We equip hospital rehabilitation departments and commission each machine on the ward. One customer needs a wheeled walking trainer with powered legs, for stroke patients who can stand but cannot yet step evenly.

1. Quantity is 50 a year. Build cost should stay under 15,000 euros.
2. Patients weigh up to 100 kg and are 1.60 to 1.90 m tall. Hip joints lie 850 to 1,000 mm above the floor, thighs are 400 to 460 mm long, hips 310 to 360 mm wide, and limbs 120 to 150 mm wide where they are held.
3. The hip swings from 20° back to 35° forward at up to 150°/s. The knee goes from straight to 60° in the swing at up to 180°/s. Each leg moves 8 kg at the calf.
4. It carries up to 600 N of body weight in training, and holds 1,000 N at the waist belt if the legs give way. Our belt's hooks need a 13 x 7 mm slot on each side.
5. A stumble pulls sideways at the calf with 250 N.
6. The patient's handrails lie between 850 and 1,100 mm high and bear 500 N each.
7. One therapist sets it up by hand, pushes and steers it. Mass is 75 kg at most.
8. It passes a ward door 1,200 mm wide and 2,000 mm high, and parks in 1,300 mm of length.
9. Gaps at moving parts follow IEC 60601-1. The patient can reach a stop button. Joints hold when power fails, and staff can free a limb with the main battery flat.
10. It runs on the ward's 22.4 V battery packs, with 880 W of rated motor power in all.
11. The maker is a machining and sheet-metal shop. It has no budget for dies or moulds, and its mill takes nothing over 1 m.

# The design

**What a collapsing patient does to the frame**

The belt must hook on beside the pelvis, about 320 mm in front of any guide that stands behind the patient. A hanging patient gives 1,000 N x 0.32 m = 320 Nm. Legs and carriage, estimated at 32.9 kg with their centre 188 mm forward, add 61 Nm. The guides therefore see 381 Nm, or 190 Nm a side. This load and a drop into the belt size the lift.

The leg's worst static case is a straight leg held forward. With the thigh at 480 mm and the calf cuff 240 mm below the knee, 8 kg and the leg's own estimated 6.3 kg need about 48 Nm at 35°. The knee needs at most 8 x 9.81 x 0.24 = 19 Nm, plus about 2 for the shank.

**Where the support comes from**

| Choice | Taken | Rejected, and why |
|---|---|---|
| Body support | Pelvic carriage in a portal behind the patient | Overhead sling: a beam over a 1.90 m patient with a hanger does not pass a 2,000 mm door |
| Height | Hand winch with a 2:1 rope | Counterweight: 600 N is 61 kg, which takes 69 kg to 130 kg. Electric column: a fifth powered axis to buy and guard |
| Joint drive | Flat motor above the reducer, joined by a belt | Motor on the reducer's axis: 39.5 mm of reducer and chassis, 27 mm of motor and a cover come to about 70 mm outward, against 57 mm |
| Covers | Printed nylon | Moulding: ten different shells need ten moulds. At an assumed 5,000 euros each, that is 1,000 euros a machine in the first year |

The base rails run from 130 mm behind the uprights to 750 mm in front, so a hanging patient stays inside the wheelbase. The front is open for walking. The rear casters swivel and brake; the front pair is rigid, so the frame tracks straight.

**A lift that carries a moment**

Each side has a 20 mm hardened rod, 519 mm long, and a 186 mm block with a ball bushing flush in each end. The bushings stand 141 mm apart, so each takes 190 / 0.141 = 1,350 N against a rating of 4,000 N. With the block at one end, the rod's far end pushes with 190 / 0.519 = 367 N over 0.351 m. That is 129 Nm, or 164 MPa. Each upright, 30 x 30 x 3 tube, bends with about 95 MPa where bolt holes weaken it.

A drop into the belt at 2,000 N gives 701 Nm, or 350 Nm a side, and sets the block's length and the upright's wall. In a 126 mm block a bushing would see about 4,330 N, just under its 4,400 N limit; here it sees 350 / 0.141 = 2,490 N. Uprights with 2 mm walls would bend with 239 MPa, above 304's yield of about 210. The third millimetre raises the section modulus at the holes from 1,290 to 1,760 mm3, so the drop gives 95 x 701 / 381 = 175 MPa. It costs 2.1 kg.

Travel is 519 - 186 - 8 = 325 mm, which puts the hip axis at 810 to 1,135 mm. The rope carries (1,000 + 323) / 2 = 660 N, well inside the 250 kg winch. Through the 48 mm rope radius, 5:1 gearing and a 162 mm crank, the therapist pushes with about 40 N plus friction, and one turn lifts 30 mm. The winch's load brake holds the height.

A left-and-right-hand Tr12 x 2 screw moves both arms together and locks itself. The clear width runs from 291 to 391 mm over the screw heads.

**One drive for four joints**

The 880 W allows four 220 W motors of 0.6 Nm at 3,500 rpm. All joints share motor, size 20 strain wave set (100:1), bearings and housing. The motor's pulley sets the ratio: 24 teeth at the hip and 30 at the knee, against 30 on the reducer.

| | Hip | Knee |
|---|---|---|
| Ratio | 125:1 | 100:1 |
| Torque at 73% efficiency | 54 Nm, limited to 52 by the reducer | 43 Nm |
| Needed, static | 48 Nm | 21 Nm |
| Speed | 168°/s | 210°/s |
| Brake holds | 75 Nm | 60 Nm |

The drivers limit peaks to 80 Nm, which leaves 32 Nm at the hip for acceleration; the reducer bears 107 Nm repeatedly. A crossed roller bearing takes the leg's side load. The brakes are spring-applied, so they close when supply fails. A separate reserve battery can release each joint, through a switch under the box and the button on that joint.

**Links that measure torque and keep fingers out**

Each output link is 10 mm alloy steel with a narrow tongue that carries strain gauges. A 250 N side pull 689 mm below the hip tongue's shoulder gives 172 Nm. On 30 x 10 mm that is 345 MPa, against a yield of 750.

At the knee the tongue thins to 6 mm, so it passes a 7.8 mm slit in the cover. It sees 250 N x 0.187 m on 22 x 6 mm, or 354 MPa. A rim on the knee's inner shell stays 6.5 mm from the shank's head. At the hip the thigh swings in a recess with 26 mm behind it. Gaps under 8 or over 25 mm are the standard's two safe cases for a finger.

The thigh sets from 390 to 480 mm and the calf cuff over 75 mm, both in 15 mm steps with screws in drilled bars. Cuffs open from 106 to 170 mm.

**Making fifty a year without tooling**

| Pieces | Material | Process |
|---|---|---|
| Rails, uprights, beam | Stainless 304 tube | Saw, drill, weld |
| Handrails, push bar, shelf rims | Stainless 304 tube and flat bar | Bend, weld |
| Hangers, lug cheeks, saddles | Stainless 304 | Laser; fold the saddles |
| Carriage plate, pelvic arms, chassis | Aluminium 6061 | Laser, then drill or mill |
| Bushing blocks, leg bars | Aluminium 6061 | Mill |
| Gear housing | Aluminium 7075 | Turn |
| Hubs, shafts; links, stop blocks | 42CrMo4 | Turn; laser, mill or drill |
| Cuff shells | Aluminium 5052, 4 mm | Laser, roll |
| Covers | PA12 | Powder printing |

The uprights are 1,382 mm long, too long for the mill, so their slots are broached. Printed shells shrink unevenly. Each piece of an inner shell therefore has one round locating socket, and its other sockets are slots that point at it.

Bought parts include casters, winch, bushings, lead screw, motors, reducers, bearings, belts, encoders, pad, battery and stop stations.

**Getting wires past the joints**

A stop button sits on each handrail post. Its cable runs inside handrail and upright in two coupled lengths. In the cross tube the two buttons are joined in series, and one cable rises from there in a coil that follows the lift. Each leg's loom passes through the pelvic arm to the hip. The knee's half continues in a groove in the thigh bar, with slack for the length setting.

**Build and service order**

The frame is welded in sub-assemblies and bolted, with the cable lengths drawn in first. The carriage is built with its rods and slid into the portal. Drives are built from the output hub outward, and the legs are bolted to the arms. The hip's inner shell is split behind the arm, so it comes off with the leg in place.

**Check against the brief**

| Need | Verdict |
|---|---|
| Cost | Not costed. Hand winch, shared drives and printed covers serve it, but parts and hours must be added up before release |
| Hip height, thigh, hip width, limbs | Met: 810 to 1,135; 390 to 480; 291 to 391; 106 to 170 mm |
| Hip and knee range | Met: 25° back to 45° forward, knee to 75°. At 1,000 mm hip height the hip still goes 22° back, and the knee reaches 60° once the hip is within 4° of plumb |
| Speed | The ratios allow 168 and 210°/s against 150 and 180; whether the torque reaches that within a swing has to be worked out |
| 8 kg at the calf | Static torque covered at the knee, 21 of 43 Nm. The hip's 48 of 52 Nm rests on an estimated leg, which must be weighed; walking to be tested |
| 600 N and 1,000 N | Guides at 34% of rating when hanging; whole path to be tested |
| Belt slots | Met: 13 x 7 mm |
| 250 N sideways | To be tested; the hip tongue's root radius is estimated near 570 MPa |
| Handrails | Height met: 885 to 1,014 mm; 500 N to be tested |
| Mass | Not shown: the estimated 69 kg leaves only 6, so the first machine must be weighed |
| One therapist | About 40 N plus friction at the crank. Thigh, calf and cuffs need a hex key; the customer must say if that counts as by hand. Pushing and steering to be tested |
| Door, parking | Met: 1,054 mm wide with both caster pedals turned out, 1,560 high (1,563 with the lift at its top), 1,124 long |
| Gaps | Missed at the cross tube and the shelf, see below; other leg gaps met as above; the lift's blocks close to 4 mm on their brackets and the arms' bushings close fully on their stops, so both need guards; whole machine to be inspected |
| Stop, holding, limb release | Provided; all to be tested. A patient whose right arm is lame couldn't reach a button on the right handrail post, so the left post has one too, wired in series. Both face the patient, 215 mm in front of the hip axis |
| Power | Voltage and motors met: 22.4 V, 4 x 220 = 880 W. Whether the ward's pack fits the box and gives 74 A at peak must be asked |

The first point below must be designed out before release. The model that follows doesn't have that change: its cross tube is still in the legs' sweep, and its lift has the higher top stop. The other points stay open too:

- Only software keeps the calves off the cross tube; no hard stop backs it. The tube must move out of the legs' sweep, which also takes in the shelf when the lift is near its top. The tube's new place, a lower top stop for the lift, the frame's sideways stiffness and the stop cables' way have to be worked out. The lower stop will also take some of the 1,135 mm of hip height.
- A drop into the belt at 2,000 N loads the guides 701 / 381 = 1.8 times as much as a hanging patient. Rods and bushings are inspected after a fall. The 2,000 N is assumed, and a drop test must confirm it.
- End-stop energies are estimates, to be measured on a drive before release. After a hit with the motor still driving, the bumper is renewed, and at the knee the reducer too.
- Nothing meters the body weight carried; the therapist sets it by height. To keep to 600 N, a load cell must go in at the rope's fixed end.

design.py (build123d, millimetres) builds the pieces and their assembly, and ends with product, the parts list, where each made piece names the folder of its shop programs. Its other words: bodies: what moves as one, the first standing still; joins: how the copies of a body hold; joints: a tree, each at 0 in the pose drawn; stops: copies that meet at the end of a range; couples: gears, screws, belts and cables; rolls: how it runs on the floor; cables: drawn only; order: each copy with the way it comes from, and how far; show: about six seconds of the product at work; along: threaded on before the wire is fixed; carries: the load of its use; yearly: how many are made in a year; spec: the ratings, loads, sizes and flows of such a product; drives: what moves each axis; tools: tool points with their payload; tolerances: datums, sizes and fits that matter, by piece. Part 1 of 5:

FILE: design.py
"""Wheeled gait trainer: a portal on casters, a winched pelvic carriage and two legs with powered hips and knees.

x is the walking direction, y the patient's left, z up; the origin lies on the floor between the uprights.
"""

import math
from functools import cache
from typing import NamedTuple

from build123d import *


RIGHT, LEFT = -1, 1
SIDES = (RIGHT, LEFT)
BOTH = (-1, 1)

# ---- Standard threads: ISO 261 pitches, ISO 273 medium clearance holes, ISO 10642 heads
PITCH = {3: 0.5, 4: 0.7, 5: 0.8, 6: 1.0, 8: 1.25}
CLEAR = {3: 3.4, 4: 4.5, 5: 5.5, 6: 6.6, 8: 9.0}
SUNK_HEAD = 2.24
LEAD_IN = 0.4
EDGE_BREAK = 0.3  # where a hand meets the cut edges of long plates, open tubes and the box's lid
PRESS, SLIP = 0.01, 0.02  # of the ball bearings' outer rings, each against a shoulder: those in the drives slip into their seats, the others are pressed
SOFT_PRESS = 1.03  # a grommet's size over its hole's; its lips are left off
WASHER, SMALL_WASHER = 1.6, 0.5  # ISO 7089 M6 and M8, and M3
# The M6 nuts have a nylon insert; the screws in tapped metal go in with medium locking compound, but for those that set the legs to the patient.

# ---- Frame
TUBE, TUBE_WALL, TUBE_CORNER, UPRIGHT_WALL = 30, 2, 3, 3
TRACK = 880
RAIL_REAR, RAIL_FRONT, RAIL_TOP = -130, 750, 115
RAIL_BOTTOM = RAIL_TOP - TUBE
POST_X = 610
BEAM_BOTTOM, BEAM_HEIGHT = 1500, 40
BEAM_TOP = BEAM_BOTTOM + BEAM_HEIGHT
FRAME_HALF, FRAME_INSIDE = (TRACK + TUBE) / 2, (TRACK - TUBE) / 2
TOP_TUBE_Y, TOP_TUBE_LENGTH, TOP_TUBE_HEIGHT = -273, 192, 20
BEAM_WEB, BEAM_WEB_Z = (TUBE - 2 * TUBE_WALL, 20, 2), 1524  # across each open end of the beam
FASCIA_SHEET, FASCIA_BOTTOM, FASCIA_TOP = 2, 1435, 1538
FASCIA_BOLTS = [(y, 1513) for y in (-412, 0, 412)]
SADDLE_LENGTH, SADDLE_SHEET, SADDLE_LEG, SADDLE_PLAY, SADDLE_BEND = 100, 3, 15, 0.8, 3
SADDLE_BOLTS = (-39, 39)
SADDLE_FACE = TUBE / 2 + SADDLE_SHEET
UPRIGHT_FOOT = RAIL_TOP + SADDLE_SHEET
WAY = 12  # cable way and weld vent in saddles and cross plates
CRUSH_LENGTH, UPRIGHT_CRUSH, CRUSH_HOLE = TUBE - TUBE_WALL, TUBE - UPRIGHT_WALL, 12.2  # a sleeve round each bolt keeps the square tubes from collapsing
ROUND_WALL = 1.5
HANDRAIL_D, HANDRAIL_Z, HANDRAIL_BEND, HANDRAIL_SLOPE, HANDRAIL_CREST = 30, 900, 100, 37, 999
PUSH_D, PUSH_Z, PUSH_X, PUSH_BEND = 28, 1191, -210, 85
CROSS_Z, CROSS_PLATE = 695, 3
CROSS_WAY_Y = 240  # the stop cable leaves the cross tube here
SHELF_TOP, SHELF_SHEET, SHELF_RIM, SHELF_REAR, SHELF_CORNER = 917, 3, 25, -222, 100
SHELF_FRONT, SHELF_INNER_CORNER = -100, 60
SLOT_WIDTH, SLOT_LENGTH = 7, 14

# ---- Casters
WHEEL_D, FRONT_WHEEL, REAR_WHEEL, WHEEL_AXLE, AXLE_BORE, TRAIL = 50, 32, 20, 10, 7, 32
CASTER_PLATE, CASTER_TOP = (82, 72, 6), (80, 70, 2.5)
CASTER_BOLTS = [(i * 31, k * 26) for i in BOTH for k in BOTH]
CASTER_X = (RAIL_REAR + CASTER_PLATE[0] / 2, RAIL_FRONT - CASTER_PLATE[0] / 2)
CASTER_HEIGHT = RAIL_BOTTOM - CASTER_PLATE[2]

# ---- Lift
GUIDE_D, GUIDE_Y, GUIDE_BOTTOM, GUIDE_TOP = 20, 360, 821, 1340
BRACKET_REACH, BRACKET_HEIGHT, BRACKET_BACK, BRACKET_FLOOR, BRACKET_POCKET, BRACKET_TIP = 77, 62, 10, 7, 22, 3
BRACKET_BOLTS, BRACKET_TOP, BRACKET_CORNER = (11, 40), 8, 9.5
BRACKET_SLOTS = [GUIDE_BOTTOM - h for h in BRACKET_BOLTS] + [GUIDE_TOP + h for h in BRACKET_BOLTS]
CROSS_SLOTS = [CROSS_Z + h for h in SADDLE_BOLTS]
SPARE_SLOTS = [1279, 1308]
RAIL_BOLTS = [x + dx for x in (0, POST_X) for dx in SADDLE_BOLTS]
UPRIGHT_BOLTS = [z + dz for z in (HANDRAIL_Z, PUSH_Z) for dz in SADDLE_BOLTS]
ROD_CHAMFER, ROD_THREAD = 0.5, 2.25  # the threads in the rods' ends are so many diameters deep
BUFFER_SIZE, BUFFER_OFFSET, BUFFER = (28, 14), 24, 4  # a pad beside the rod, which meets the block and not its bushing
BLOCK_Z, BLOCK_SIZE, BLOCK_CORNER = 980, (38, 54, 186), 8
BLOCK_SCREWS, BLOCK_THREAD = [(i * 20, k * 52) for i in BOTH for k in BOTH], 12
GUIDE_BUSHING_D, GUIDE_BUSHING_LENGTH, LOCATING_HOLE = 32, 45, (3, 1.5)  # ISO 10285 linear ball bushing 20 x 32 x 45 in an H7 seat
GUIDE_BUSHING_Z = [k * (BLOCK_SIZE[2] - GUIDE_BUSHING_LENGTH) / 2 for k in BOTH]  # flush with the block's ends
LOCATING_SCREW, DOG = 12, (2.5, 2)  # ISO 4028 M4, whose dog point enters the bushing's hole; it is run in finger-tight with locking compound
LIFT_RANGE = (GUIDE_BOTTOM + BUFFER + BLOCK_SIZE[2] / 2 - BLOCK_Z, GUIDE_TOP - BUFFER - BLOCK_SIZE[2] / 2 - BLOCK_Z)
ROPE_D, FALL = 8, 25
SHEAVE_D, SHEAVE_WIDTH, SHEAVE_GROOVE, SHEAVE_Z = 58, 14, 4.5, 1466
SHEAVE_ROOT = 2 * FALL - ROPE_D
HANGER_Y = (-2 * FALL, 2 * FALL)  # the second top sheave and the rope's dead end
HANGER_WIDTH, HANGER_DROP, CHEEK_SHEET, CHEEK_GAP = 70, 65, 3, 16
CHEEK_FACE = CHEEK_GAP / 2 + CHEEK_SHEET
PIN_D, PIN_HEAD, PIN_GROOVE, CLIP = 12, (16, 2), (9, 1.3), (18.5, 1.1)  # groove for a DIN 6799 clip
PIN_GRIP, PIN_HOLE = 2 * CHEEK_FACE + 0.1, PIN_D + 0.2
SPACER_D = 12
LUG_SHEAVE_Z, LUG_KEEPER_Z, LUG_BOLTS_Z, LUG_BOTTOM, LUG_WIDTH, LUG_NOSE = 1062, 1099, (1000, 1020), 988, 44, 13
WINCH_AT = (-165, -255, SHELF_TOP)
WINCH_HALF, WINCH_AXIS, DRUM_D, DRUM_FLANGE, GEAR_D, WINCH_RATIO = 43, 66, 88, 116, 120, 5
PINION_Y = GEAR_D / 2 * (1 + 1 / WINCH_RATIO)
CRANK_HUB, CRANK_X, CRANK_KINK, CRANK_THROW, GRIP_D, GRIP_LENGTH = -70, -98, 56, 162, 32, 106
WINCH_BOLTS = [(i * 16, k * 44) for i in BOTH for k in BOTH]
WINCH_HOLES = [(-43, 14), (-43, 76), (0, 20)]
ROPE_R = (DRUM_D + ROPE_D) / 2
# The lead sheave stands square over the middle of the drum's working turns, for a fleet angle of 4 degrees at most
LEAD_SHEAVE_X, LEAD_SHEAVE_Z, ROPE_Y = -136, 1130, WINCH_AT[1] + ROPE_R
LEAD_ARM, LEAD_ARM_Z, LEAD_ARM_ELBOW, LEAD_ARM_HOOK = (22, 8), 1116, -44, 10  # carries it from the right upright, over 25 clear of push bar and carriage
GUARD_HALF, GUARD_CORNER, GUARD_GAP, GUARD_WAY, LEAD_CHEEK_LAP = 36, 6, 1.5, (13, 11), 14  # the guard closes the gap between its cheeks
GUARD_BOLTS = [(27, k * 27) for k in BOTH]
ROPE_CREST = Vector(-4, ROPE_Y, SHEAVE_Z + FALL)  # the first top sheave leans into the line of the rope
ROPE_SPAN = ROPE_CREST - Vector(LEAD_SHEAVE_X, ROPE_Y, LEAD_SHEAVE_Z)
ROPE_LEAN = math.degrees(math.atan2(ROPE_SPAN.X, ROPE_SPAN.Z) + math.asin(FALL / ROPE_SPAN.length))
FAIRLEAD_DROP, FAIRLEAD_LENGTH, FAIRLEAD_BORE = 78, 52, 11
FASCIA_NOTCH = (HANGER_WIDTH + 6, 1498)  # width and top, round the leaning sheave

# ---- Carriage and width adjustment
PLATE = 10
CARRIAGE_BACK = BLOCK_SIZE[0] / 2
CARRIAGE_FRONT = CARRIAGE_BACK + PLATE
CARRIAGE_HALF, CARRIAGE_BOTTOM, CARRIAGE_TOP = GUIDE_Y + BLOCK_SIZE[1] / 2, 913, 1060
PELVIS_Z, SCREW_X, ROD_D = 983, 70, 12
ROD_Z = (-50, 50)
END_Y, END_SHEET, END_BEND, END_HALF, END_FRONT, END_TAB = 275, 4, 5, 70, 94, (30, 36)
END_FACE, END_CORNER, END_RELIEF = END_Y + END_SHEET, 6, 2
END_SCREW_Y = END_Y + 22
END_SCREW_Z = (-52, 52)
FLANGE_D, FLANGE_THICK, FLANGE_CIRCLE = 42, 6, 32  # the bushings, in the sizes of LMF12L, and the lead nuts share this flange
BUSHING_D, BUSHING_LENGTH, NUT_D, NUT_LENGTH = 21, 57, 22, 30
LEAD_D, LEAD, JOURNAL_D, LEAD_CLEAR = 12, 2, 8, 14  # Tr12 x 2, which locks itself
BEARING_FLANGE_D, BEARING_FLANGE_THICK, BEARING_FLANGE_CIRCLE = 46, 10, 34
HANDWHEEL_D, HANDWHEEL_Y, HANDWHEEL_DEPTH = 76, 334, 40
ARM_OUT, ARM_REAR, ARM_HEAD, ARM_FRONT, ARM_HEAD_HALF, ARM_HALF = 173, 32, 94, 330, 76, 55
ARM_IN = ARM_OUT - PLATE
ARM_COLUMNS, ARM_ROWS = (260, 290, 320), (-44, 0, 44)
LEG_BOLTS = [(x, PELVIS_Z + z) for x in ARM_COLUMNS[:2] for z in ARM_ROWS[:2]]
ARM_WAY, ARM_WAY_D = (118, 1), 20  # the loom's plugs pass through it
WIRE, SIGNAL_CABLE, STOP_CABLE = 2.4, 3, 4  # WIRE is thin-walled 1.5 mm2
LOOM = WIRE + 2 * SIGNAL_CABLE  # a leg's four wires and two signal cables, laid up in a ring
HEIGHT_SENSOR_AT, HEIGHT_SENSOR, HEIGHT_SENSOR_SCREWS = (160, 1046), (30, 18, 16), (-11, 11)  # y and z behind the carriage plate
ANCHOR_WIDTH, ANCHOR_SHEET, ANCHOR_BOTTOM = 22, 4, 865
ANCHOR_SLOT, ANCHOR_HOLES = (-1, 47, 13, 7), [(-5, 58), (4, 58), (-4, 36), (-4, 22), (3, 11)]  # from the middle of its lower end
ANCHOR_SCREWS = [(ARM_COLUMNS[2], z) for z in ARM_ROWS[:2]]
WIDTH_RANGE = (-10, 40)  # each side
SLEEVE_D = 16
SLEEVE_LENGTH = END_Y - ARM_OUT - FLANGE_THICK - WIDTH_RANGE[1]
PAD_BRACKET_OUT = ARM_OUT + FLANGE_THICK - BUSHING_LENGTH + WIDTH_RANGE[0]  # the bushings stop against it
PAD_BRACKET_Y, PAD_BRACKET_HALF, PAD_BRACKET_SCREWS = PAD_BRACKET_OUT - PLATE / 2, 43, (-28, 28)
PAD_BRACKET_EARS, ROD_HOLE = (85, 63), ROD_D + 0.1  # front and half height of the ears that carry the width rods

# ---- Back box and pad
BACK_X, BACK_SHEET, BACK_HALF = 138, 5, 150
BACK_FACE = BACK_X + BACK_SHEET
BOX_BOTTOM, BOX_TOP, BOX_REAR, BOX_CHEEK = 1146, 1297, 98, 8
LID_SHEET, LID_BEND, LID_FLAT, LID_LEAN, LID_HALF = 1.5, 2, 10, 9, (BOX_TOP - BOX_BOTTOM) / 2  # its back leans out from each corner
BOX_Z, CHEEK_Y = (BOX_BOTTOM + BOX_TOP) / 2, BACK_HALF - BOX_CHEEK / 2
CHEEK_SCREWS_Z, LID_SCREWS_X = (1175, 1232), (110, 130)
STRAP_SLOTS = [(128, 1262, 8, 30), (122, 1188, 6, 56)]  # x, z, width, length; the lower one is wider than a slit
CHEEK_HOLE, LID_SLOT, LID_SLOT_AT = (104, 1225, 4), (24, 5), (129, 120)  # x, z and diameter; the slots are in the box's top
PAD_BOTTOM = 994
PAD_ROWS = [(12, 62, 105), (60, 72, 111), (120, 74, 111), (180, 64, 100), (240, 50, 82), (289, 36, 63)]  # height, middle and wing depth
PAD_EDGE = 12
PAD_SCREWS = [(y, z) for y in (-80, 80) for z in (1080, 1128)]
BATTERY_Y, BATTERY_Z, BATTERY_SIZE, BATTERY_EAR, EAR_THICK = -53, 1229, (156, 132, 36), 10, 4
BATTERY_SCREWS = [(i * (BATTERY_SIZE[0] + BATTERY_EAR) / 2, k * 45) for i in BOTH for k in BOTH]
BOARD, BOARD_CORNER, BOARD_HOLE, BOARD_SPACER = 1.6, 3, 3.2, 4
MATED = {"XT60": 21, "XT30": 20, "MR30": 20, "VH": 17, "XH": 10, "GH": 8}  # height of a header with its plug in it
HEADER = 10  # the wires run straight through their plugs to this height
CONTROLLER_Y, CONTROLLER_Z, CONTROLLER_SIZE = 88.5, 1235, (104, 120)
CONTROLLER_HOLES = [(i * 48, k * 56) for i in (-1, 0, 1) for k in BOTH]
FEEDERS = {"right hip": 33, "right knee": 18, "left hip": -17, "left knee": -32}  # across the board: each joint's fuse, supply plug and signal plug
CONTROLLER_PLUGS = {"battery": (0.5, 19, "XT60"), "charge": (46, 19, "XT30"), "switch": (47.5, -20, "XH"), "start": (47.5, -40, "XH"), "stop": (0.5, -46, "XH"),
                    "height": (-46, -47, "GH"), "resistor": (-46, -37, "VH"), "reserve": (10, -35.5, "XH"), "release": (47.5, -30, "XH"),
                    **{f"{joint} {use}": (u, v, kind) for joint, u in FEEDERS.items() for use, v, kind in (("supply", -42, "XT30"), ("signal", -54, "GH"))}}
RADIO_AT = (-31, 48)
SWITCH_CUTOUT, SWITCH_AT, RELEASE_AT = (12.9, 19.2), (116, 10), (112, -100)  # under the box, for two 21 x 15 rocker switches
JACK_AT, START_AT, ANTENNA_AT = (116, -72), (116, 45), (110, 132)  # plug and finger pass beside the reserve battery
LID_HOLES = [(JACK_AT, 8.2), (START_AT, 12.2), (ANTENNA_AT, 6.5)]  # for an M8 socket, a 12 mm push button and a stub antenna
RESISTOR_AT, RESISTOR = (131, 1158), (16, 21, 5)  # y and z on the back plate, which cools it
CUT_OUT = (10, 21, 4)  # lies on the resistor, under its screw
RESERVE_Z, RESERVE_SIZE = 1045, (72, 74, 20)  # the brake release's own battery, on the back plate below the box
RESERVE_SCREWS = [(i * (RESERVE_SIZE[0] + BATTERY_EAR) / 2, 26) for i in BOTH]  # a driver reaches them over the carriage plate
COMB_Y, COMB_SIZE, COMB_SCREWS, COMB_PLAY = 88, (26, 64, 10), (61, 94), 0.3  # grips the cables that leave the box
COMB_WAYS = {"right": (70, LOOM), "reserve": (78.5, SIGNAL_CABLE), "stop": (85, STOP_CABLE), "left": (104, LOOM), "height": (115, SIGNAL_CABLE)}
COMB_X, COMB_BOTTOM, COMB_SCREW_Z = ARM_WAY[0], BOX_BOTTOM - LID_SHEET, BOX_BOTTOM + 4

# ---- Stop box
STOP_Z, STOP_SIZE, CLAMP_DEPTH, CLAMP_GAP, CLAMP_CORNER = 856, 72, 20, 1, 3
STOP_BASE, STOP_LID, MUSHROOM_D, MUSHROOM_LENGTH = 34, 25, 35, 33
CLAMP_SCREWS = [(i * 26, k * 24) for i in BOTH for k in BOTH]
STOP_BOX_SCREWS, CLAMP_WELL = [(i * 26, 0) for i in BOTH], (8, 4.5)
STOP_WAY, COUPLING = 10, (6.5, 45)  # the stop cables' M5 couplings pass each hole before its slit grommet goes in
SERIES_COUPLING, SERIES_TAIL = (9.5, 45), 2.3  # it joins the two buttons in series; its two tails lie so far from its axis

# ---- Legs. A joint's own frame: x forward on the right leg, y up, z outward from the output flange.
LEG_X, HIP_Z, THIGH, HIP_Y, KNEE_Y = 283, 872, 420, 192, 225
HIP_RANGE, KNEE_RANGE, THIGH_RANGE = (-25, 45), (0, 75), (-30, 60)  # a thigh of 390 to 480; at the shortest the two covers stay 27 apart
# The controller's limits that keep cuffs, calf and heel over 25 from the cross tube at every thigh and calf setting
HIP_LIMIT, HIP_LIMIT_PER_LIFT = -29, 0.05
KNEE_LIMIT, KNEE_LIMIT_PER_HIP, KNEE_LIMIT_PER_LIFT = 120, 2, -0.4
# The drive under each cover
RATIO, BELT_CENTRES, TEETH, BELT_PITCH, BELT_WIDTH, BELT_BACK = 100, 177, 30, 3, 9, 1.2
PULLEY_RIM, PULLEY_Z = 2, 42
PULLEY_MID = PULLEY_Z + 1 + BELT_WIDTH / 2
LINK, LINK_R, LINK_PILOT, LINK_CIRCLE, LINK_SCREWS = 10, 45, 16, 46, 8
LINK_SHOULDER, GAUGE_Y, GAUGE_SIZE = 31, -42, (4, 8, 0.3)  # below its shoulders the link is a plain beam, with a strain gauge on each edge
LINK_RELIEF = 7.8  # a slot beside the hip's tongue, too narrow for a finger
KNEE_TONGUE, TONGUE_STEP, TONGUE_ROOT = 6, 53, 3  # the knee's tongue is milled to this thickness from the step on, with this radius
STOP_R, STOP_ANGLE, STOP_SCREW_ANGLE, NOTCH_CORNER = 35.5, 44, 13.5, 3  # at each end of its range the link meets a bumper, STOP_ANGLE from the block's middle
BUMPER_R, BUMPER = 35, 10  # a bumper's inner end, and its thickness
HORN_R, HORN_TIP = 57.5, 8  # the knee's link reaches out at both ends of its notch, to a tip of so many degrees
NOSE_R, NOSE_TOP = (54.5, 64), 52.5  # beyond each bumper the knee's stop block has a steel nose
DOWEL_D, DOWEL_LENGTH, DOWEL_SEAT, DOWEL_ANGLE = 4, 20, (3.98, 9), 24
CAP_Z, CAP, CAP_BORE, CAP_CIRCLE, HEAD_WIDTH = 0.5, 3, 70.5, 84, 12
CAP_ANGLES = [90 + 45 * k for k in range(1, 8)]
STOP_ANGLES = [90 + k * STOP_SCREW_ANGLE for k in BOTH]
DOWELS = [(k * CAP_CIRCLE / 2 * math.sin(math.radians(DOWEL_ANGLE)), CAP_CIRCLE / 2 * math.cos(math.radians(DOWEL_ANGLE))) for k in BOTH]
ROLLER_BORE, ROLLER_D, ROLLER_WIDTH = 60, 76, 8  # crossed roller bearing RA6008
ROLLER_Z = CAP_Z + CAP
ROLLER_TOP = ROLLER_Z + ROLLER_WIDTH
HOUSING_FACE = ROLLER_Z + 0.15  # the outer ring stands proud, so that the cap clamps it
HOUSING_D, HOUSING_WAIST, HOUSING_STEP, HOUSING_BORE, HOUSING_RELIEF = 92, 84, 16, 56, (71, 14)
HUB_FLOOR, HUB_CUP, HUB_FLANGE, HUB_TOP, HUB_RELIEF = 9, 54, 64, 13.5, (10, 0)
SPLINE_D, SPLINE_Z, SPLINE_WIDTH, SPLINE_CIRCLE, SPLINE_SCREWS = 70, 26, 7.5, 62, 16  # size 20 component set
SPLINE_TOP = SPLINE_Z + SPLINE_WIDTH
FLEX_D, FLEX_Z, FLEX_BOSS, FLEX_CIRCLE, FLEX_SCREWS = 50.6, 7, (32, 5.5), 24, 8
WAVE_Z, WAVE_HUB, WAVE_TOP = 24, (20, 18.5), 32.5
SEAL_D, SEAL_Z, SEAL_CORD = 74, 30.3, 1.5
CHASSIS_Z, CHASSIS = 31.5, 8
CHASSIS_TOP = CHASSIS_Z + CHASSIS
SHAFT_D, SHAFT_COLLAR, SHAFT_FLAT, SHAFT_END = 8, 12, 3.5, PULLEY_Z + BELT_WIDTH + 2
WAVE_WASHER = (10.4, 12.8, 0.8)  # bore, outside and fitted height; it is 1.5 high when free
MOTOR_D, MOTOR_LENGTH, MOTOR_CIRCLE, MOTOR_PILOT = 90, 27, 60, 20
TENSION = (-4.5, 1.5)  # the motor slides in until the belt lifts over the flanges, and out to tension it
MOTOR_SCREWS = [(i * MOTOR_CIRCLE / 2 * math.sqrt(0.5), BELT_CENTRES + k * MOTOR_CIRCLE / 2 * math.sqrt(0.5)) for i in BOTH for k in BOTH]
BEARINGS = {"6201": (12, 32, 10, 18.4), "608": (8, 22, 7, 12.5), "F6800": (10, 19, 5, 12.9), "686": (6, 13, 5, 8.2)}  # bore, outside, width, inner ring
BALL_ROW = 0.5
INPUT_FLANGE, FLANGE_WELL = (21, 1), (21.5, 0.95)  # the input bearing's flange stands proud of its well in the chassis, so that the retainer clamps it
INPUT_TOP = CHASSIS_TOP - FLANGE_WELL[1] + INPUT_FLANGE[1]
INPUT_Z = INPUT_TOP - BEARINGS["F6800"][2]
RETAINER, RETAINER_CIRCLE, RETAINER_SCREWS = (17, 52, 1.5), 42, 3  # bore, outside and thickness
SHAFT_GROOVE, SHAFT_CLIP = (7, 0.95), (14, 0.9)  # groove for a DIN 6799 clip
SHAFT_GROOVES = (WAVE_HUB[1] - SHAFT_GROOVE[1], INPUT_TOP)  # behind the wave generator, and outside the input bearing
DRIVER_SIZE = (76, 46)
DRIVER_HOLES = [(i * 34, k * 19) for i in BOTH for k in BOTH]
DRIVER_PLUGS = {"supply": (-32.5, 7.5, "XT30"), "signal": (-33, -4.5, "GH"), "phases": (0, 18.5, "MR30"),
                "motor": (-21, -19.3, "GH"), "encoder": (-6, -19.3, "GH"), "gauge": (12.5, -19.3, "GH"), "lamp": (24, -19.3, "GH")}
MOTOR_SOCKET = (55, 225, 20)  # radius, angle and height
ROTOR_D, ROTOR_ROOM, BRAKE_D, BRAKE_LENGTH = 48, (7, 28), 41, 16
SHAFT_FLATS = [(WAVE_HUB[1] + 0.5, WAVE_Z + 2), (PULLEY_MID - 4, PULLEY_MID + 4)]
WAVE_SCREW_Z, SET_SCREW = WAVE_HUB[1] + 3, 6
# Thigh and shank
THIGH_BAR, THIGH_BAR_Y, THIGH_BAR_ENDS = (25, 18), 219, (-50.5, -254)
HOLE_PITCH = 15
THIGH_HOLES = [-97 - HOLE_PITCH * k for k in range(11)]
THIGH_GROOVE = (5.5, 6.5)  # the knee's wires are pushed into it
HIP_LAP, HIP_LAP_SCREWS, HIP_TONGUE, LAP_WIDTH, LAP_LIP = 81, (-57, -73), 30, 40, 4
THIGH_FACE = THIGH_BAR_Y - THIGH_BAR[1] / 2 - HIP_Y
BAR_FACE = THIGH_BAR_Y - THIGH_BAR[1] / 2 - KNEE_Y  # inner face of both bars, in the knee's frame
PLAY, FIT = 0.1, 0.05  # FIT: on each side of the milled bars, before anodising
GUIDE_AT, GUIDE_SIZE, KEEPER = THIGH + THIGH_HOLES[5], (45, 45), 6
GUIDE_SCREWS = [(i * 17.5, GUIDE_AT + y) for i in BOTH for y in (-15, 9)]
GUIDE_DOWELS, GUIDE_DOWEL_D, GUIDE_DOWEL_LENGTH, GUIDE_DOWEL_SEAT = [(i * 16, GUIDE_AT - 3) for i in BOTH], 6, 16, (5.98, 9)
STOP_HEAD, THIGH_LOCKS_Y, THIGH_STOPS = 9.5, (0, HOLE_PITCH), (THIGH + THIGH_HOLES[1], THIGH + THIGH_HOLES[-1])  # lock and stop screws enter the bars' holes
KEEPER_TOP, KEEPER_NOTCH = (y + travel + s * STOP_HEAD / 2 - GUIDE_AT for y, travel, s in zip(THIGH_STOPS, THIGH_RANGE, BOTH))
KEEPER_SIZE, KEEPER_CORNER = (GUIDE_SIZE[0] + 2, 2 * KEEPER_TOP), 6
SHANK_BAR, SHANK_END = (22, 16), -278
SHANK_HEAD_R, SHANK_HEAD_END = 75.5, -116  # the bar's head is hollowed to run round the knee's cover
KNEE_LAP, KNEE_LAP_SCREWS, TONGUE_CORNER = 112, (-86, -104), 6
SHANK_HOLES = [-120 - HOLE_PITCH * k for k in range(11)]
SHANK_GROOVE, GROOVE_END = (4, 2, -9), 122  # width, depth and place of the slider's grooves
CALF_AT, CALF_RANGE, THIGH_CUFF_AT = SHANK_HOLES[4], (-4 * HOLE_PITCH, HOLE_PITCH), 120
SLIDER_SIZE, SLIDER_CORNER = (38, SHANK_HOLES[0] - SHANK_HOLES[-1] - STOP_HEAD - (CALF_RANGE[1] - CALF_RANGE[0])), 2
SLIDER_AT = (SHANK_HOLES[0] + SHANK_HOLES[-1] - sum(CALF_RANGE)) / 2
SLIDER_FLOOR, SLIDER_LIP, SLIDER_TOP = BAR_FACE, SHANK_GROOVE[2] - SHANK_GROOVE[0] / 2 + PLAY, SHANK_GROOVE[2] + SHANK_GROOVE[0] / 2 - PLAY
SLIDER_MOUTH, SLIDER_SLOT = SHANK_BAR[0] - 2 * (SHANK_GROOVE[1] - 2 * PLAY), SHANK_BAR[0] + 2 * FIT
# Cuffs, in a frame with x forward, z up and the origin on the leg's axis
CUFF_FACE, CUFF_PLATE = -22, (44, 72, 5)
CUFF_X, CUFF_R, CUFF_SHEET, CUFF_HEIGHT, CUFF_WING, CUFF_ARC, CUFF_TAIL = 262, 57, 4, 140, 61, 55, 26
CUFF_Y = KNEE_Y + CUFF_FACE - CUFF_PLATE[2] - CUFF_R
CUFF_CORNERS = (40, 15, 24, 24)  # front top and bottom, rear top and bottom
CUFF_PITCH = 14
CUFF_HOLES = [(i * CUFF_PITCH, k * CUFF_PITCH) for i in (-1, 0, 1) for k in range(-2, 3)]
THIGH_MOUNT, CALF_MOUNT = ([(i * CUFF_PITCH, k * CUFF_PITCH) for i in BOTH for k in rows] for rows in ((-1, 0), (-1, 2)))
CUFF_TIES, CUFF_LOCK = [(0, k * 2 * CUFF_PITCH) for k in BOTH], (0, 0)
STRAP_HOLES = [(CUFF_WING - 9, z) for z in (-48, 30)]
CUFF_OPENING = 64  # from 106 between the shells, as drawn, to 170
BRIDGE_SHEET, BRIDGE_HEIGHT, BRIDGE_BEND, BRIDGE_X, BRIDGE_CORNER = 5, 56, 8, -67, 16
WEDGE_Y, WEDGE_WIDTH, WEDGE_LIP = 24, 25, 4
BRIDGE_END = WEDGE_Y + CUFF_OPENING + WEDGE_WIDTH / 2
TAIL_SCREWS = [(x, k * 18) for x in (6, 18) for k in BOTH]
POST_SIZE, POST_AT = (40, 25), THIGH_CUFF_AT - CUFF_PITCH / 2
POST_SCREWS = [(x, THIGH_CUFF_AT + y) for x, y in THIGH_MOUNT]
HIP_BLOCK = (45, 60)
HIP_BLOCK_AT = ((ARM_COLUMNS[0] + ARM_COLUMNS[1]) / 2 - LEG_X, PELVIS_Z + ARM_ROWS[0] / 2 - HIP_Z)
HIP_BLOCK_SCREWS = [(x - LEG_X, z - HIP_Z) for x, z in LEG_BOLTS]

# ---- Covers
WALL, COVER_FACE = 2.5, 57
SHOULDER = [(0.8, 28), (2, 36), (4.5, 44), (9.5, 51), (17, 55.4)]  # inset from the outline, height
CROWN = [(17, 55.4), (32, 56.5), (50, COVER_FACE)]
BOSS_D, BOSS_INSET, BOSS_WELL, BOSS_SPIGOT, PILOT_D = 9, 7, 6.4, (5.6, 1.5), 2.4
LAMP_D, LAMP_BEZEL, LAMP_DEPTH, SHIELD_BEVEL = 16, 20, 9, 45
KNEE_COVER, KNEE_BROW = 359, (36, 2.5)
KNEE_STEP, KNEE_STEP_DEPTH, HIP_VENT = 23, 2.4, (58, 112)
HIP_AIR_HOLES, AIR_HOLE = [(x, 51) for x in (-37, -27, -17, 2)], 4
BULGE_HOLE, BULGE_SLOT = (70.5, 80), (96, 1, 10, 4)  # across and along the cover; the slot's distance from the tip, height, length and width
BOSS_GRIP, BOSS_SOCKET = 5, (BOSS_SPIGOT[0] + 0.4, BOSS_SPIGOT[1] + 0.3)
# Printed shells shrink unlike: one round socket locates each inner shell, and its other sockets and screw holes are slots that point at that one
BOSS_SLOT, KNEE_WELL = 1.2, 7  # what a slot is longer than wide; the long knee shell's wells are wider, for the heads' shift
# IEC 60601-1, table 20: a gap at a moving link stays under 8 or over 25
SLIT, FINGER_ROOM = (-KNEE_TONGUE - 0.8, 1), 26  # only the link's tongue passes the knee cover's wall, between these heights
KNEE_RIM, KNEE_RIM_ARC = 69, (170, 198, 290)  # behind the shank's head the inner shell is round about the knee: radius, and the angles of its run-out, start and end
COLLAR_R, COLLAR_ARC = 49.2, (186, 347)  # the hip's outer shell closes round the reducer inside the thigh's sweep
CURB_END = 219  # up to this angle the collar also covers the link's notch
LOOM_GAP, GUARD_WALL = 7, 2  # the knee's wires leave the hip between that collar and the inner shell
BAFFLE_AT, BAFFLE_LENGTH = (62, 140), 50  # keeps a finger in the hip's vent from the stop block
HIP_SEAM, SEAM_GAP, HIP_SLIDE = PELVIS_Z + ARM_WAY[1] - HIP_Z, 0.3, 25  # the hip's inner shell parts behind the arm, and its lower half slides off at that angle
HIP_WAY = (-118, HIP_SEAM, -1.5)  # the loom enters on that seam
NESTED = {"hip": Rot(90, 0, 0), "knee": Rot(63.5, 1, -17.5), "knee inner": Rot(62, 0, 0)}  # the knee's shells lean across the powder bed


class Unit(NamedTuple):
    """A kind of drive unit, as on the right leg."""

    lean: float  # of the line from the joint to its motor
    swing: tuple  # of the link, anticlockwise
    tongue: float  # width of the link where it leaves the cover
    bumper: float  # length of each bumper
    overtravel: float  # of the link into a bumper
    teeth: int  # of the motor's pulley
    chassis: list  # corners with their radii
    posts: list  # screws between chassis and outer shell
    driver: tuple  # x, y and angle of the board
    tip: tuple  # lower end of the cover
    tilt: float
    length: float
    half: tuple  # half widths at the lower and upper end, and the bulge between
    end: float  # length of each round end
    full: float  # 2 would be elliptic ends
    inner: list  # inset and height of the inner shell's sections, from its face to the parting
    bosses: list  # side and distance from the tip
    datums: tuple  # for each boss, the one whose round socket locates that piece of the inner shell
    lamp: tuple  # x, y and height of its seat


HIP = Unit(19, HIP_RANGE, HIP_TONGUE, 10, 5, 24, [(54, -42, 42), (29, 48, 100), (8, 141, 60), (0, 202, 9), (-50, 207, 60), (-116, 198, 9), (-110, 135, 60), (-82, 17, 12), (-42, 0, 6), (-42, -42, 34)],
           [(-108, 190), (-6, 192), (22, 46), (-54, 14)], (-67, 68, 103), (-3, -67), 13, 329, (70, 75, 0.5), 82, 2.4,
           [(3, -14), (1.4, -8), (0.5, -1), (0.15, 6), (0, 12)], [(1, 100), (1, 232), (1, 300), (-1, 300), (-1, 122), (-1, 52)], (5, 2, 2, 2, 5, 5), (-50, 216, 54.5))
KNEE = Unit(0, (-KNEE_RANGE[1], -KNEE_RANGE[0]), SHANK_BAR[0], 18, 3, 30, [(42, -42, 40), (50, 60, 20), (50, 217, 20), (27, 264, 8), (-27, 264, 8), (-50, 217, 20), (-50, 60, 20), (-42, -42, 40)],
            [(-42, 112), (42, 112), (-36, 220), (36, 220)], (0, 76, 0), (0, -74), 0, KNEE_COVER, (64, 68, 2.5), 73, 2.15,
            [(8, -21), (4, -16), (1.5, -9), (0.5, -4), (0, SLIT[1])], [(1, 28), (1, 135), (1, 244), (1, 339), (-1, 339), (-1, 244), (-1, 135)], (2,) * 7, (0, 268, 51))


class Joint(NamedTuple):
    """One of the four powered joints. The left ones are the right ones seen in a mirror."""

    name: str
    side: int
    unit: Unit
    origin: tuple
    fixed: str  # the bodies before and after it
    moved: str

    def at(self, x=0, y=0, z=0, turn=0):
        hand = -self.side
        return Plane(self.origin, x_dir=(hand, 0, 0), z_dir=(0, self.side, 0)).location * Pos(hand * x, y, z) * Rot(0, 0, hand * turn)

    def drive(self, x=0, y=0, z=0):
        """In the frame whose y runs to the motor."""
        return self.at(turn=self.unit.lean) * Pos(x, y, z)

    def driver(self):
        x, y, turn = self.unit.driver
        return self.at(x, y, CHASSIS_Z - BOARD_SPACER, turn) * FLIP


HAND = {RIGHT: "right", LEFT: "left"}
HIPS = [Joint(f"{HAND[s]} hip", s, HIP, (LEG_X, s * HIP_Y, HIP_Z), f"{HAND[s]} arm", f"{HAND[s]} thigh bar") for s in SIDES]
KNEES = [Joint(f"{HAND[s]} knee", s, KNEE, (LEG_X, s * KNEE_Y, HIP_Z - THIGH), f"{HAND[s]} thigh", f"{HAND[s]} shank") for s in SIDES]
JOINTS = HIPS + KNEES

FLIP = Rot(0, 180, 0)
UP, DOWN, FORE, AFT = (0, 0, 1), (0, 0, -1), (1, 0, 0), (-1, 0, 0)
ON_FLOOR, HANGING = (Align.CENTER, Align.CENTER, Align.MIN), (Align.CENTER, Align.CENTER, Align.MAX)


# ================================================================ Sketches and features that recur


def polar(r, angle):
    return r * math.cos(math.radians(angle)), r * math.sin(math.radians(angle))


def circle_of(d, count, start=0):
    return [polar(d / 2, start + 360 * k / count) for k in range(count)]


def turned(x, y, angle):
    c, s = polar(1, angle)
    return x * c - y * s, x * s + y * c


def facing(point, way):
    """A place whose z points along way."""
    return Plane(point, z_dir=way).location


def out(side):
    return (0, side, 0)


def rounded(corners):
    """A polygon of (x, y) or (x, y, radius) corners."""
    face = Face(Wire.make_polygon([c[:2] for c in corners]))
    face = face if face.normal_at().Z > 0 else -face
    for x, y, *radius in corners:
        if radius:
            face = face.fillet_2d(radius[0], [face.vertices().sort_by_distance((x, y, 0))[0]])
    return face


def section(corners):
    """Half section of a round piece, from (radius, z) or (radius, z, chamfer) corners."""
    points = []
    for before, here, after in zip(corners[-1:] + corners, corners, corners[1:] + corners[:1]):
        p = Vector(here[:2])
        points += [p + (Vector(q[:2]) - p).normalized() * here[2] for q in (before, after)] if len(here) > 2 else [p]
    return Plane.XZ * Face(Wire.make_polygon(points))


def ring(bore, outside, bottom, top):
    return section([(bore / 2, bottom), (outside / 2, bottom), (outside / 2, top), (bore / 2, top)])


def bore(d, depth):
    """A flat-bottomed hole, down from each place."""
    Cylinder(d / 2, depth, align=HANGING, mode=Mode.SUBTRACT)


def seat(d, depth):
    """A flat-bottomed bore with a lead-in chamfer."""
    tool = Solid.revolve(section([(0, 0), (d / 2 + LEAD_IN, 0), (d / 2, -LEAD_IN), (d / 2, -depth), (0, -depth)]), 360, Axis.Z)
    add(tool, mode=Mode.SUBTRACT)


def drilled(d, depth):
    """A blind hole that ends in the drill's point."""
    tool = Solid.revolve(section([(0, 0), (d / 2, 0), (d / 2, -depth), (0, -depth - 0.3 * d)]), 360, Axis.Z)
    add(tool, mode=Mode.SUBTRACT)


def tapped(d, depth):
    """A blind thread, its core hole three pitches deeper."""
    bore(d, depth)
    drilled(round(d - PITCH[d] + 0.01, 1), depth + 3 * PITCH[d])


def sunk(d, depth=None):
    """A hole for an ISO 10642 screw, whose head is flush."""
    CounterSinkHole(CLEAR[d] / 2, SUNK_HEAD * d / 2, depth, counter_sink_angle=90)


def pulley_d(teeth):
    """Over the teeth of an HTD 3M pulley."""
    return teeth * BELT_PITCH / math.pi - 0.76


def box_tube(width, height, wall=TUBE_WALL):
    outer = RectangleRounded(width, height, TUBE_CORNER, mode=Mode.PRIVATE)
    return outer - RectangleRounded(width - 2 * wall, height - 2 * wall, TUBE_CORNER - TUBE_WALL, mode=Mode.PRIVATE)


def cut_ends(builder, along):
    """The edges of both ends of a tube or a folded sheet."""
    edges = builder.edges().group_by(along)
    return edges[0] + edges[-1]


def mirrored(piece):
    with BuildPart() as left:
        add(piece.mirror(Plane.YZ))
    return left.part


# ================================================================ Frame


def make_base_rail():
    """Along x, about its own axis."""
    with BuildPart() as rail:
        with BuildSketch(Plane.YZ.offset(RAIL_REAR)):
            add(box_tube(TUBE, TUBE))
        extrude(amount=RAIL_FRONT - RAIL_REAR)
        chamfer(cut_ends(rail, Axis.X), EDGE_BREAK)
        with Locations(*[(x, 0, TUBE / 2) for x in RAIL_BOLTS]):
            Hole(CLEAR[6] / 2)
            bore(CRUSH_HOLE, TUBE / 2)
    return rail.part


def make_crush_sleeve():
    """Goes in through one wall of a square tube and stands on the other."""
    return make_ring(CLEAR[6], SPACER_D, CRUSH_LENGTH)


def make_upright_sleeve():
    """The same for the uprights, whose walls are thicker."""
    return make_ring(CLEAR[6], SPACER_D, UPRIGHT_CRUSH)


def make_caster_plate():
    with BuildPart() as plate:
        with BuildSketch():
            RectangleRounded(*CASTER_PLATE[:2], 3)
        extrude(amount=CASTER_PLATE[2])
        with Locations(*CASTER_BOLTS):
            Hole(CLEAR[6] / 2)
    return plate.part


def make_saddle():
    """A shallow channel along x that sits on the frame tube; its outer face is z = 0."""
    half = (TUBE + SADDLE_PLAY) / 2
    with BuildPart() as saddle:
        with BuildSketch(Plane.YZ):
            wide, bend = half + SADDLE_SHEET, SADDLE_BEND + SADDLE_SHEET
            add(rounded([(-wide, 0, bend), (wide, 0, bend), (wide, SADDLE_LEG), (half, SADDLE_LEG), (half, SADDLE_SHEET, SADDLE_BEND),
                         (-half, SADDLE_SHEET, SADDLE_BEND), (-half, SADDLE_LEG), (-wide, SADDLE_LEG)]))
        extrude(amount=SADDLE_LENGTH / 2, both=True)
        with Locations(*[(x, 0) for x in SADDLE_BOLTS]):
            Hole(CLEAR[6] / 2)
        Hole(WAY / 2)
    return saddle.part


def upright_sleeves():
    """The mouths of the crush sleeves' holes."""
    return [facing((-TUBE / 2, 0, z), AFT) for z in UPRIGHT_BOLTS] + [facing((0, TUBE / 2, z), out(1)) for z in CROSS_SLOTS + BRACKET_SLOTS]


def make_upright():
    """At its true heights; +y faces the middle of the frame."""
    with BuildPart() as upright:
        with BuildSketch(Plane.XY.offset(UPRIGHT_FOOT)):
            add(box_tube(TUBE, TUBE, UPRIGHT_WALL))
        extrude(amount=BEAM_BOTTOM - UPRIGHT_FOOT)
        with BuildSketch(Plane.XZ):
            with Locations(*[(0, z) for z in CROSS_SLOTS + BRACKET_SLOTS + SPARE_SLOTS]):
                SlotOverall(SLOT_LENGTH, SLOT_WIDTH, rotation=90)
        extrude(amount=TUBE, both=True, mode=Mode.SUBTRACT)
        with Locations(*[facing((0, 0, z), FORE) for z in UPRIGHT_BOLTS]):
            Hole(CLEAR[6] / 2)
        with Locations(*upright_sleeves()):
            bore(CRUSH_HOLE, TUBE / 2)
        with Locations(facing((0, 0, HANDRAIL_Z), FORE)):
            Hole(STOP_WAY / 2)
        with Locations(facing((0, TUBE / 2, CROSS_Z), out(1))):
            bore(STOP_WAY, TUBE / 2)
    return upright.part


def make_top_beam():
    with BuildPart() as beam:
        with BuildSketch(Plane.XZ):
            add(box_tube(TUBE, BEAM_HEIGHT))
        extrude(amount=FRAME_HALF, both=True)
        chamfer(cut_ends(beam, Axis.Y), EDGE_BREAK)
        with Locations(*[facing((0, y, z - BEAM_BOTTOM - BEAM_HEIGHT / 2), FORE) for y, z in FASCIA_BOLTS]):
            Hole(CLEAR[6] / 2)
    return beam.part


def make_beam_web():
    """Keeps the beam's walls apart beside the fascia's bolt."""
    with BuildPart() as web:
        Box(*BEAM_WEB, align=ON_FLOOR)
    return web.part


def make_top_tube():
    """Stiffens the beam over the first sheave."""
    with BuildPart() as tube:
        with BuildSketch(Plane.XZ):
            add(box_tube(TUBE, TOP_TUBE_HEIGHT))
        extrude(amount=TOP_TUBE_LENGTH / 2, both=True)
    return tube.part

def make_fascia():
    """Its bolts are only nipped up, and have no sleeves."""
    with BuildPart() as fascia:
        with BuildSketch():
            with Locations((0, (FASCIA_BOTTOM + FASCIA_TOP) / 2)):
                RectangleRounded(2 * FRAME_HALF, FASCIA_TOP - FASCIA_BOTTOM, 2)
        extrude(amount=FASCIA_SHEET)
        with Locations(*FASCIA_BOLTS):
            Hole(CLEAR[6] / 2)
    return fascia.part


def make_rear_fascia():
    blank, (width, top) = make_fascia(), FASCIA_NOTCH
    with BuildPart() as fascia:
        add(blank)
        with BuildSketch():
            with Locations((ROPE_Y + FALL, FASCIA_BOTTOM)):
                RectangleRounded(width, 2 * (top - FASCIA_BOTTOM), 2)
        extrude(amount=FASCIA_SHEET, mode=Mode.SUBTRACT)
    return fascia.part


def bent(start, heading, moves):
    """Centre line in the XY plane of a bent tube or bar, from (straight, angle, radius) moves; left turns are positive."""
    here, way, edges = Vector(start), Vector(heading), []
    for straight, angle, radius in moves:
        edges.append(Edge.make_line(here, here + way * straight))
        here += way * straight
        if angle:
            centre = here + way.rotate(Axis.Z, math.copysign(90, angle)) * radius
            middle, end = (centre + (here - centre).rotate(Axis.Z, a) for a in (angle / 2, angle))
            edges.append(Edge.make_three_point_arc(here, middle, end))
            here, way = end, way.rotate(Axis.Z, angle)
    return Wire(edges)


def handrail_moves():
    cos, sin = polar(1, HANDRAIL_SLOPE)
    climb = (HANDRAIL_CREST - HANDRAIL_Z - 2 * HANDRAIL_BEND * (1 - cos)) / sin
    level = POST_X - SADDLE_FACE - HANDRAIL_BEND * (1 + 2 * sin) - climb * cos
    return [(level, HANDRAIL_SLOPE, HANDRAIL_BEND), (climb, -90 - HANDRAIL_SLOPE, HANDRAIL_BEND), (HANDRAIL_CREST - HANDRAIL_BEND - UPRIGHT_FOOT, 0, 0)]


def u_moves(depth, half, radius):
    return [(depth - radius, -90, radius), (2 * (half - radius), -90, radius), (depth - radius, 0, 0)]


HANDRAIL = ((SADDLE_FACE, HANDRAIL_Z, 0), FORE, handrail_moves())
PUSH_BAR = ((-SADDLE_FACE, -TRACK / 2, 0), AFT, u_moves(-PUSH_X - SADDLE_FACE, TRACK / 2, PUSH_BEND))
OUTER_RIM = ((-SADDLE_FACE, SHELF_SHEET / 2 - FRAME_HALF, 0), AFT, u_moves(-SHELF_REAR - SADDLE_FACE - SHELF_SHEET / 2, FRAME_HALF - SHELF_SHEET / 2, SHELF_CORNER - SHELF_SHEET / 2))
INNER_RIM = ((-SADDLE_FACE, -SHELF_SHEET / 2 - FRAME_INSIDE, 0), AFT, u_moves(-SHELF_FRONT - SADDLE_FACE + SHELF_SHEET / 2, FRAME_INSIDE + SHELF_SHEET / 2, SHELF_INNER_CORNER + SHELF_SHEET / 2))


def make_bent_tube(course, d):
    with BuildPart() as tube:
        with BuildSketch(Plane(course[0], z_dir=course[1])):
            Circle(d / 2)
            Circle(d / 2 - ROUND_WALL, mode=Mode.SUBTRACT)
        sweep(path=bent(*course))
    return tube.part


def make_handrail():
    """Lying flat: y is the height. The stop button's cable enters the post from behind."""
    blank = make_bent_tube(HANDRAIL, HANDRAIL_D)
    with BuildPart() as rail:
        add(blank)
        with Locations(facing((POST_X - HANDRAIL_D / 2, STOP_Z, 0), AFT)):
            bore(STOP_WAY, HANDRAIL_D / 2)
    return rail.part


def make_push_bar():
    return make_bent_tube(PUSH_BAR, PUSH_D)


def make_cross_tube():
    with BuildPart() as tube:
        with BuildSketch(Plane.XZ):
            Circle(PUSH_D / 2)
            Circle(PUSH_D / 2 - ROUND_WALL, mode=Mode.SUBTRACT)
        extrude(amount=FRAME_INSIDE - CROSS_PLATE, both=True)
        with Locations((0, CROSS_WAY_Y, PUSH_D / 2)):
            bore(STOP_WAY, PUSH_D / 2)
    return tube.part


def make_cross_plate():
    with BuildPart() as plate:
        with BuildSketch():
            RectangleRounded(TUBE, SADDLE_LENGTH, 3)
        extrude(amount=CROSS_PLATE)
        with Locations(*[(0, y) for y in SADDLE_BOLTS]):
            Hole(CLEAR[6] / 2)
        Hole(WAY / 2)
    return plate.part


def shelf_flat():
    with BuildSketch() as flat:
        x = -SADDLE_FACE
        half = [(SHELF_REAR, FRAME_HALF, SHELF_CORNER), (x, FRAME_HALF), (x, FRAME_INSIDE), (SHELF_FRONT, FRAME_INSIDE, SHELF_INNER_CORNER)]
        add(rounded(half + [(c[0], -c[1], *c[2:]) for c in reversed(half)]))
        with Locations(*[(WINCH_AT[0] + x, WINCH_AT[1] + y) for x, y in WINCH_BOLTS]):
            Circle(CLEAR[8] / 2, mode=Mode.SUBTRACT)
    return flat.sketch.face()


def make_shelf():
    flat = shelf_flat()
    with BuildPart() as shelf:
        extrude(flat, SHELF_SHEET, UP)
        chamfer([edge for face in shelf.faces().filter_by(Axis.Z) for edge in face.outer_wire().edges()], EDGE_BREAK)
    return shelf.part


def make_rim(course):
    with BuildPart() as rim:
        with BuildSketch(Plane(course[0], x_dir=(0, 1, 0), z_dir=course[1])):
            Rectangle(SHELF_SHEET, SHELF_RIM)
        sweep(path=bent(*course))
    return rim.part


def make_shelf_rim():
    return make_rim(OUTER_RIM)


def make_shelf_inner_rim():
    return make_rim(INNER_RIM)


def make_clamp_half():
    """Half of the clamp on the handrail post; y is up, and the post's axis lies on z = 0."""
    with BuildPart() as half:
        with BuildSketch(Plane.XY.offset(CLAMP_GAP / 2)):
            RectangleRounded(STOP_SIZE, STOP_SIZE, CLAMP_CORNER)
        extrude(amount=CLAMP_DEPTH - CLAMP_GAP / 2)
        Cylinder(HANDRAIL_D / 2, STOP_SIZE, rotation=(90, 0, 0), mode=Mode.SUBTRACT)
    return half.part


def make_stop_clamp():
    blank = make_clamp_half()
    with BuildPart() as clamp:
        add(blank)
        with Locations(*[facing((*p, CLAMP_GAP / 2), DOWN) for p in CLAMP_SCREWS]):
            tapped(4, 12)
        with Locations(*[facing((*p, CLAMP_GAP / 2), DOWN) for p in STOP_BOX_SCREWS]):
            CounterBoreHole(CLEAR[4] / 2, CLAMP_WELL[0] / 2, CLAMP_WELL[1])
        Hole(STOP_WAY / 2)
    return clamp.part


def make_clamp_cap():
    blank = make_clamp_half()
    with BuildPart() as cap:
        add(blank)
        with Locations(*[(*p, CLAMP_DEPTH) for p in CLAMP_SCREWS]):
            CounterBoreHole(CLEAR[4] / 2, CLAMP_WELL[0] / 2, CLAMP_WELL[1])
    return cap.part


# ================================================================ Lift


def make_rod_bracket():
    """Its back lies on x = 0 and the rod stands on z = 0, from below."""
    with BuildPart() as bracket:
        with BuildSketch(Plane.XZ):
            add(rounded([(0, 0), (BRACKET_REACH, 0), (BRACKET_REACH, BRACKET_TIP), (BRACKET_TOP, BRACKET_HEIGHT), (0, BRACKET_HEIGHT)]))
        extrude(amount=TUBE / 2, both=True)
        with BuildSketch(Plane.XY.offset(BRACKET_FLOOR)):
            add(bracket_pocket())
        extrude(amount=BRACKET_HEIGHT, mode=Mode.SUBTRACT)
        with Locations((FRAME_INSIDE - GUIDE_Y, 0)):
            Hole(CLEAR[8] / 2)
        with Locations(*[facing((0, 0, z), AFT) for z in BRACKET_BOLTS]):
            Hole(6 / 2)
    return bracket.part


def bracket_pocket():
    half, end = BRACKET_POCKET / 2, BRACKET_REACH
    return rounded([(BRACKET_BACK, -half, BRACKET_CORNER), (end, -half), (end, half), (BRACKET_BACK, half, BRACKET_CORNER)])


def make_rod(d, length, thread):
    with BuildPart() as rod:
        Cylinder(d / 2, length)
        chamfer(rod.edges().filter_by(GeomType.CIRCLE), ROD_CHAMFER)
        with Locations(facing((0, 0, length / 2), UP), facing((0, 0, -length / 2), DOWN)):
            tapped(thread, ROD_THREAD * thread)
    return rod.part


def make_guide_rod():
    return make_rod(GUIDE_D, GUIDE_TOP - GUIDE_BOTTOM, 8)


def make_ring(bore_d, outside, length):
    with BuildPart() as piece:
        with BuildSketch():
            Circle(outside / 2)
            Circle(bore_d / 2, mode=Mode.SUBTRACT)
        extrude(amount=length)
    return piece.part


def make_turned(corners):
    with BuildPart() as piece:
        revolve(section(corners), Axis.Z)
    return piece.part


def make_buffer():
    with BuildPart() as buffer:
        with BuildSketch():
            RectangleRounded(*BUFFER_SIZE, 2)
        extrude(amount=BUFFER)
    return buffer.part


def make_hanger(top=BEAM_BOTTOM - SHEAVE_Z):
    """Its sheave's pin is at the origin."""
    half, bottom = HANGER_WIDTH / 2, BEAM_BOTTOM - SHEAVE_Z - HANGER_DROP
    with BuildPart() as hanger:
        with BuildSketch():
            add(rounded([(-half, top), (-half, bottom, 3), (half, bottom, 3), (half, top)]))
        extrude(amount=CHEEK_SHEET)
        Hole(PIN_HOLE / 2)
    return hanger.part


def leaning_hanger(offset):
    """Its upper face lies that far in front of the leaning sheave's middle, and reaches the beam."""
    cos, sin = polar(1, ROPE_LEAN)
    return make_hanger(FALL + (BEAM_BOTTOM - ROPE_CREST.Z + offset * sin) / cos)


def make_long_hanger():
    return leaning_hanger(CHEEK_GAP / 2)


def make_short_hanger():
    return leaning_hanger(-CHEEK_FACE)


def make_lead_arm():
    """Seen from above; it is welded to the upright's rear and inner faces."""
    rear, end, root = LEAD_SHEAVE_X + GUARD_HALF, ROPE_Y + CHEEK_FACE + 6, TUBE_CORNER - FRAME_HALF
    with BuildPart() as arm:
        with BuildSketch():
            add(rounded([(-TUBE / 2, root), (-TUBE / 2, -FRAME_INSIDE, 2), (LEAD_ARM_HOOK, -FRAME_INSIDE), (LEAD_ARM_HOOK, LEAD_ARM_HOOK - FRAME_INSIDE, 3),
                         (LEAD_ARM_ELBOW, LEAD_ARM_HOOK - FRAME_INSIDE, 12), (rear + LEAD_ARM[0], end, 8), (rear, end, 2), (rear, 2 * ROPE_Y - end), (LEAD_ARM_ELBOW - TUBE, root, 50)]))
        extrude(amount=LEAD_ARM[1])
    return arm.part


def make_lead_cheek():
    """Covers the whole lead sheave, whose pin is at the origin; its slot straddles the arm."""
    front, slot = GUARD_HALF + LEAD_CHEEK_LAP, LEAD_ARM_Z + LEAD_ARM[1] / 2 - LEAD_SHEAVE_Z
    with BuildPart() as cheek:
        with BuildSketch():
            add(rounded([(*p, GUARD_CORNER) for p in ((-GUARD_HALF, -GUARD_HALF), (front, -GUARD_HALF), (front, LEAD_ARM[1]), (GUARD_HALF, GUARD_HALF), (-GUARD_HALF, GUARD_HALF))]))
            with Locations((front, slot)):
                Rectangle(2 * LEAD_CHEEK_LAP, LEAD_ARM[1] + 2 * PLAY, mode=Mode.SUBTRACT)
        extrude(amount=CHEEK_SHEET)
        Hole(PIN_HOLE / 2)
        with Locations(*GUARD_BOLTS):
            Hole(CLEAR[6] / 2)
    return cheek.part


def make_lead_guard():
    """Rings the lead sheave too closely for a slack rope to leave the groove; the rope's two ways leave no room for a finger."""
    with BuildPart() as guard:
        with BuildSketch():
            RectangleRounded(2 * GUARD_HALF, 2 * GUARD_HALF, GUARD_CORNER)
            Circle(SHEAVE_D / 2 + GUARD_GAP, mode=Mode.SUBTRACT)
        extrude(amount=CHEEK_GAP / 2 - PLAY, both=True)
        with Locations(Pos(-FALL, -GUARD_HALF), Rot(0, 0, -ROPE_LEAN) * Pos(-FALL, GUARD_HALF)):
            Box(GUARD_WAY[0], 2 * GUARD_HALF, GUARD_WAY[1], mode=Mode.SUBTRACT)
        with Locations(*GUARD_BOLTS):
            Hole(CLEAR[6] / 2)
    return guard.part


def make_fairlead():
    """Keeps a slack rope on the leaning sheave; the taut rope runs clear through it."""
    r, outside = FAIRLEAD_BORE / 2, CHEEK_GAP / 2
    return make_turned([(r + 1.9, 0), (outside, 0), (outside, FAIRLEAD_LENGTH, LEAD_IN), (r, FAIRLEAD_LENGTH, LEAD_IN), (r, 7), (r + 0.7, 2.5)])


def make_sheave():
    r, width = (BEARINGS["6201"][1] - PRESS) / 2, BEARINGS["6201"][2]
    half = SHEAVE_WIDTH / 2
    with BuildPart() as sheave:
        revolve(section([(r - 2, -half), (SHEAVE_D / 2, -half, LEAD_IN), (SHEAVE_D / 2, half, LEAD_IN), (r, half, LEAD_IN), (r, -width / 2), (r - 2, -width / 2)]), Axis.Z)
        with BuildSketch(Plane.XZ):
            with Locations((SHEAVE_ROOT / 2 + SHEAVE_GROOVE + 5, 0)):
                SlotCenterToCenter(10, 2 * SHEAVE_GROOVE)
        revolve(axis=Axis.Z, mode=Mode.SUBTRACT)
    return sheave.part


def make_thimble():
    """The rope's eye is spliced round it."""
    half = CHEEK_GAP / 2 - PLAY
    with BuildPart() as thimble:
        revolve(section([(PIN_HOLE / 2, -half), (SHEAVE_D / 2, -half, LEAD_IN), (SHEAVE_D / 2, half, LEAD_IN), (PIN_HOLE / 2, half)]), Axis.Z)
        with BuildSketch(Plane.XZ):
            with Locations((SHEAVE_ROOT / 2 + SHEAVE_GROOVE + 5, 0)):
                SlotCenterToCenter(10, 2 * SHEAVE_GROOVE)
        revolve(axis=Axis.Z, mode=Mode.SUBTRACT)
    return thimble.part


def make_sheave_pin():
    """The head bears on z = 0."""
    r, root, groove = PIN_D / 2 - 0.01, PIN_GROOVE[0] / 2, -PIN_GRIP
    far, end = groove - PIN_GROOVE[1], groove - 3.2
    return make_turned([(0, end), (r, end, LEAD_IN), (r, far), (root, far), (root, groove), (r, groove), (r, 0),
                        (PIN_HEAD[0] / 2, 0), (PIN_HEAD[0] / 2, PIN_HEAD[1], LEAD_IN), (0, PIN_HEAD[1])])


def make_sheave_spacer():
    return make_ring(PIN_HOLE, PIN_HEAD[0], (CHEEK_GAP - BEARINGS["6201"][2]) / 2 - 0.05)


def make_lug_cheek():
    with BuildPart() as cheek:
        with BuildSketch():
            half, top = LUG_WIDTH / 2, LUG_KEEPER_Z + LUG_NOSE
            add(rounded([(-half, LUG_BOTTOM, 5), (half, LUG_BOTTOM, 5), (half, LUG_SHEAVE_Z - 8, 20), (LUG_NOSE - 1, top, LUG_NOSE), (1 - LUG_NOSE, top, LUG_NOSE), (-half, LUG_SHEAVE_Z - 8, 20)]))
        extrude(amount=CHEEK_SHEET)
        with Locations(*[(0, z) for z in (*LUG_BOLTS_Z, LUG_KEEPER_Z)]):
            Hole(CLEAR[6] / 2)
        with Locations((0, LUG_SHEAVE_Z)):
            Hole(PIN_HOLE / 2)
    return cheek.part


def make_long_spacer():
    return make_ring(CLEAR[6], SPACER_D, CHEEK_GAP)
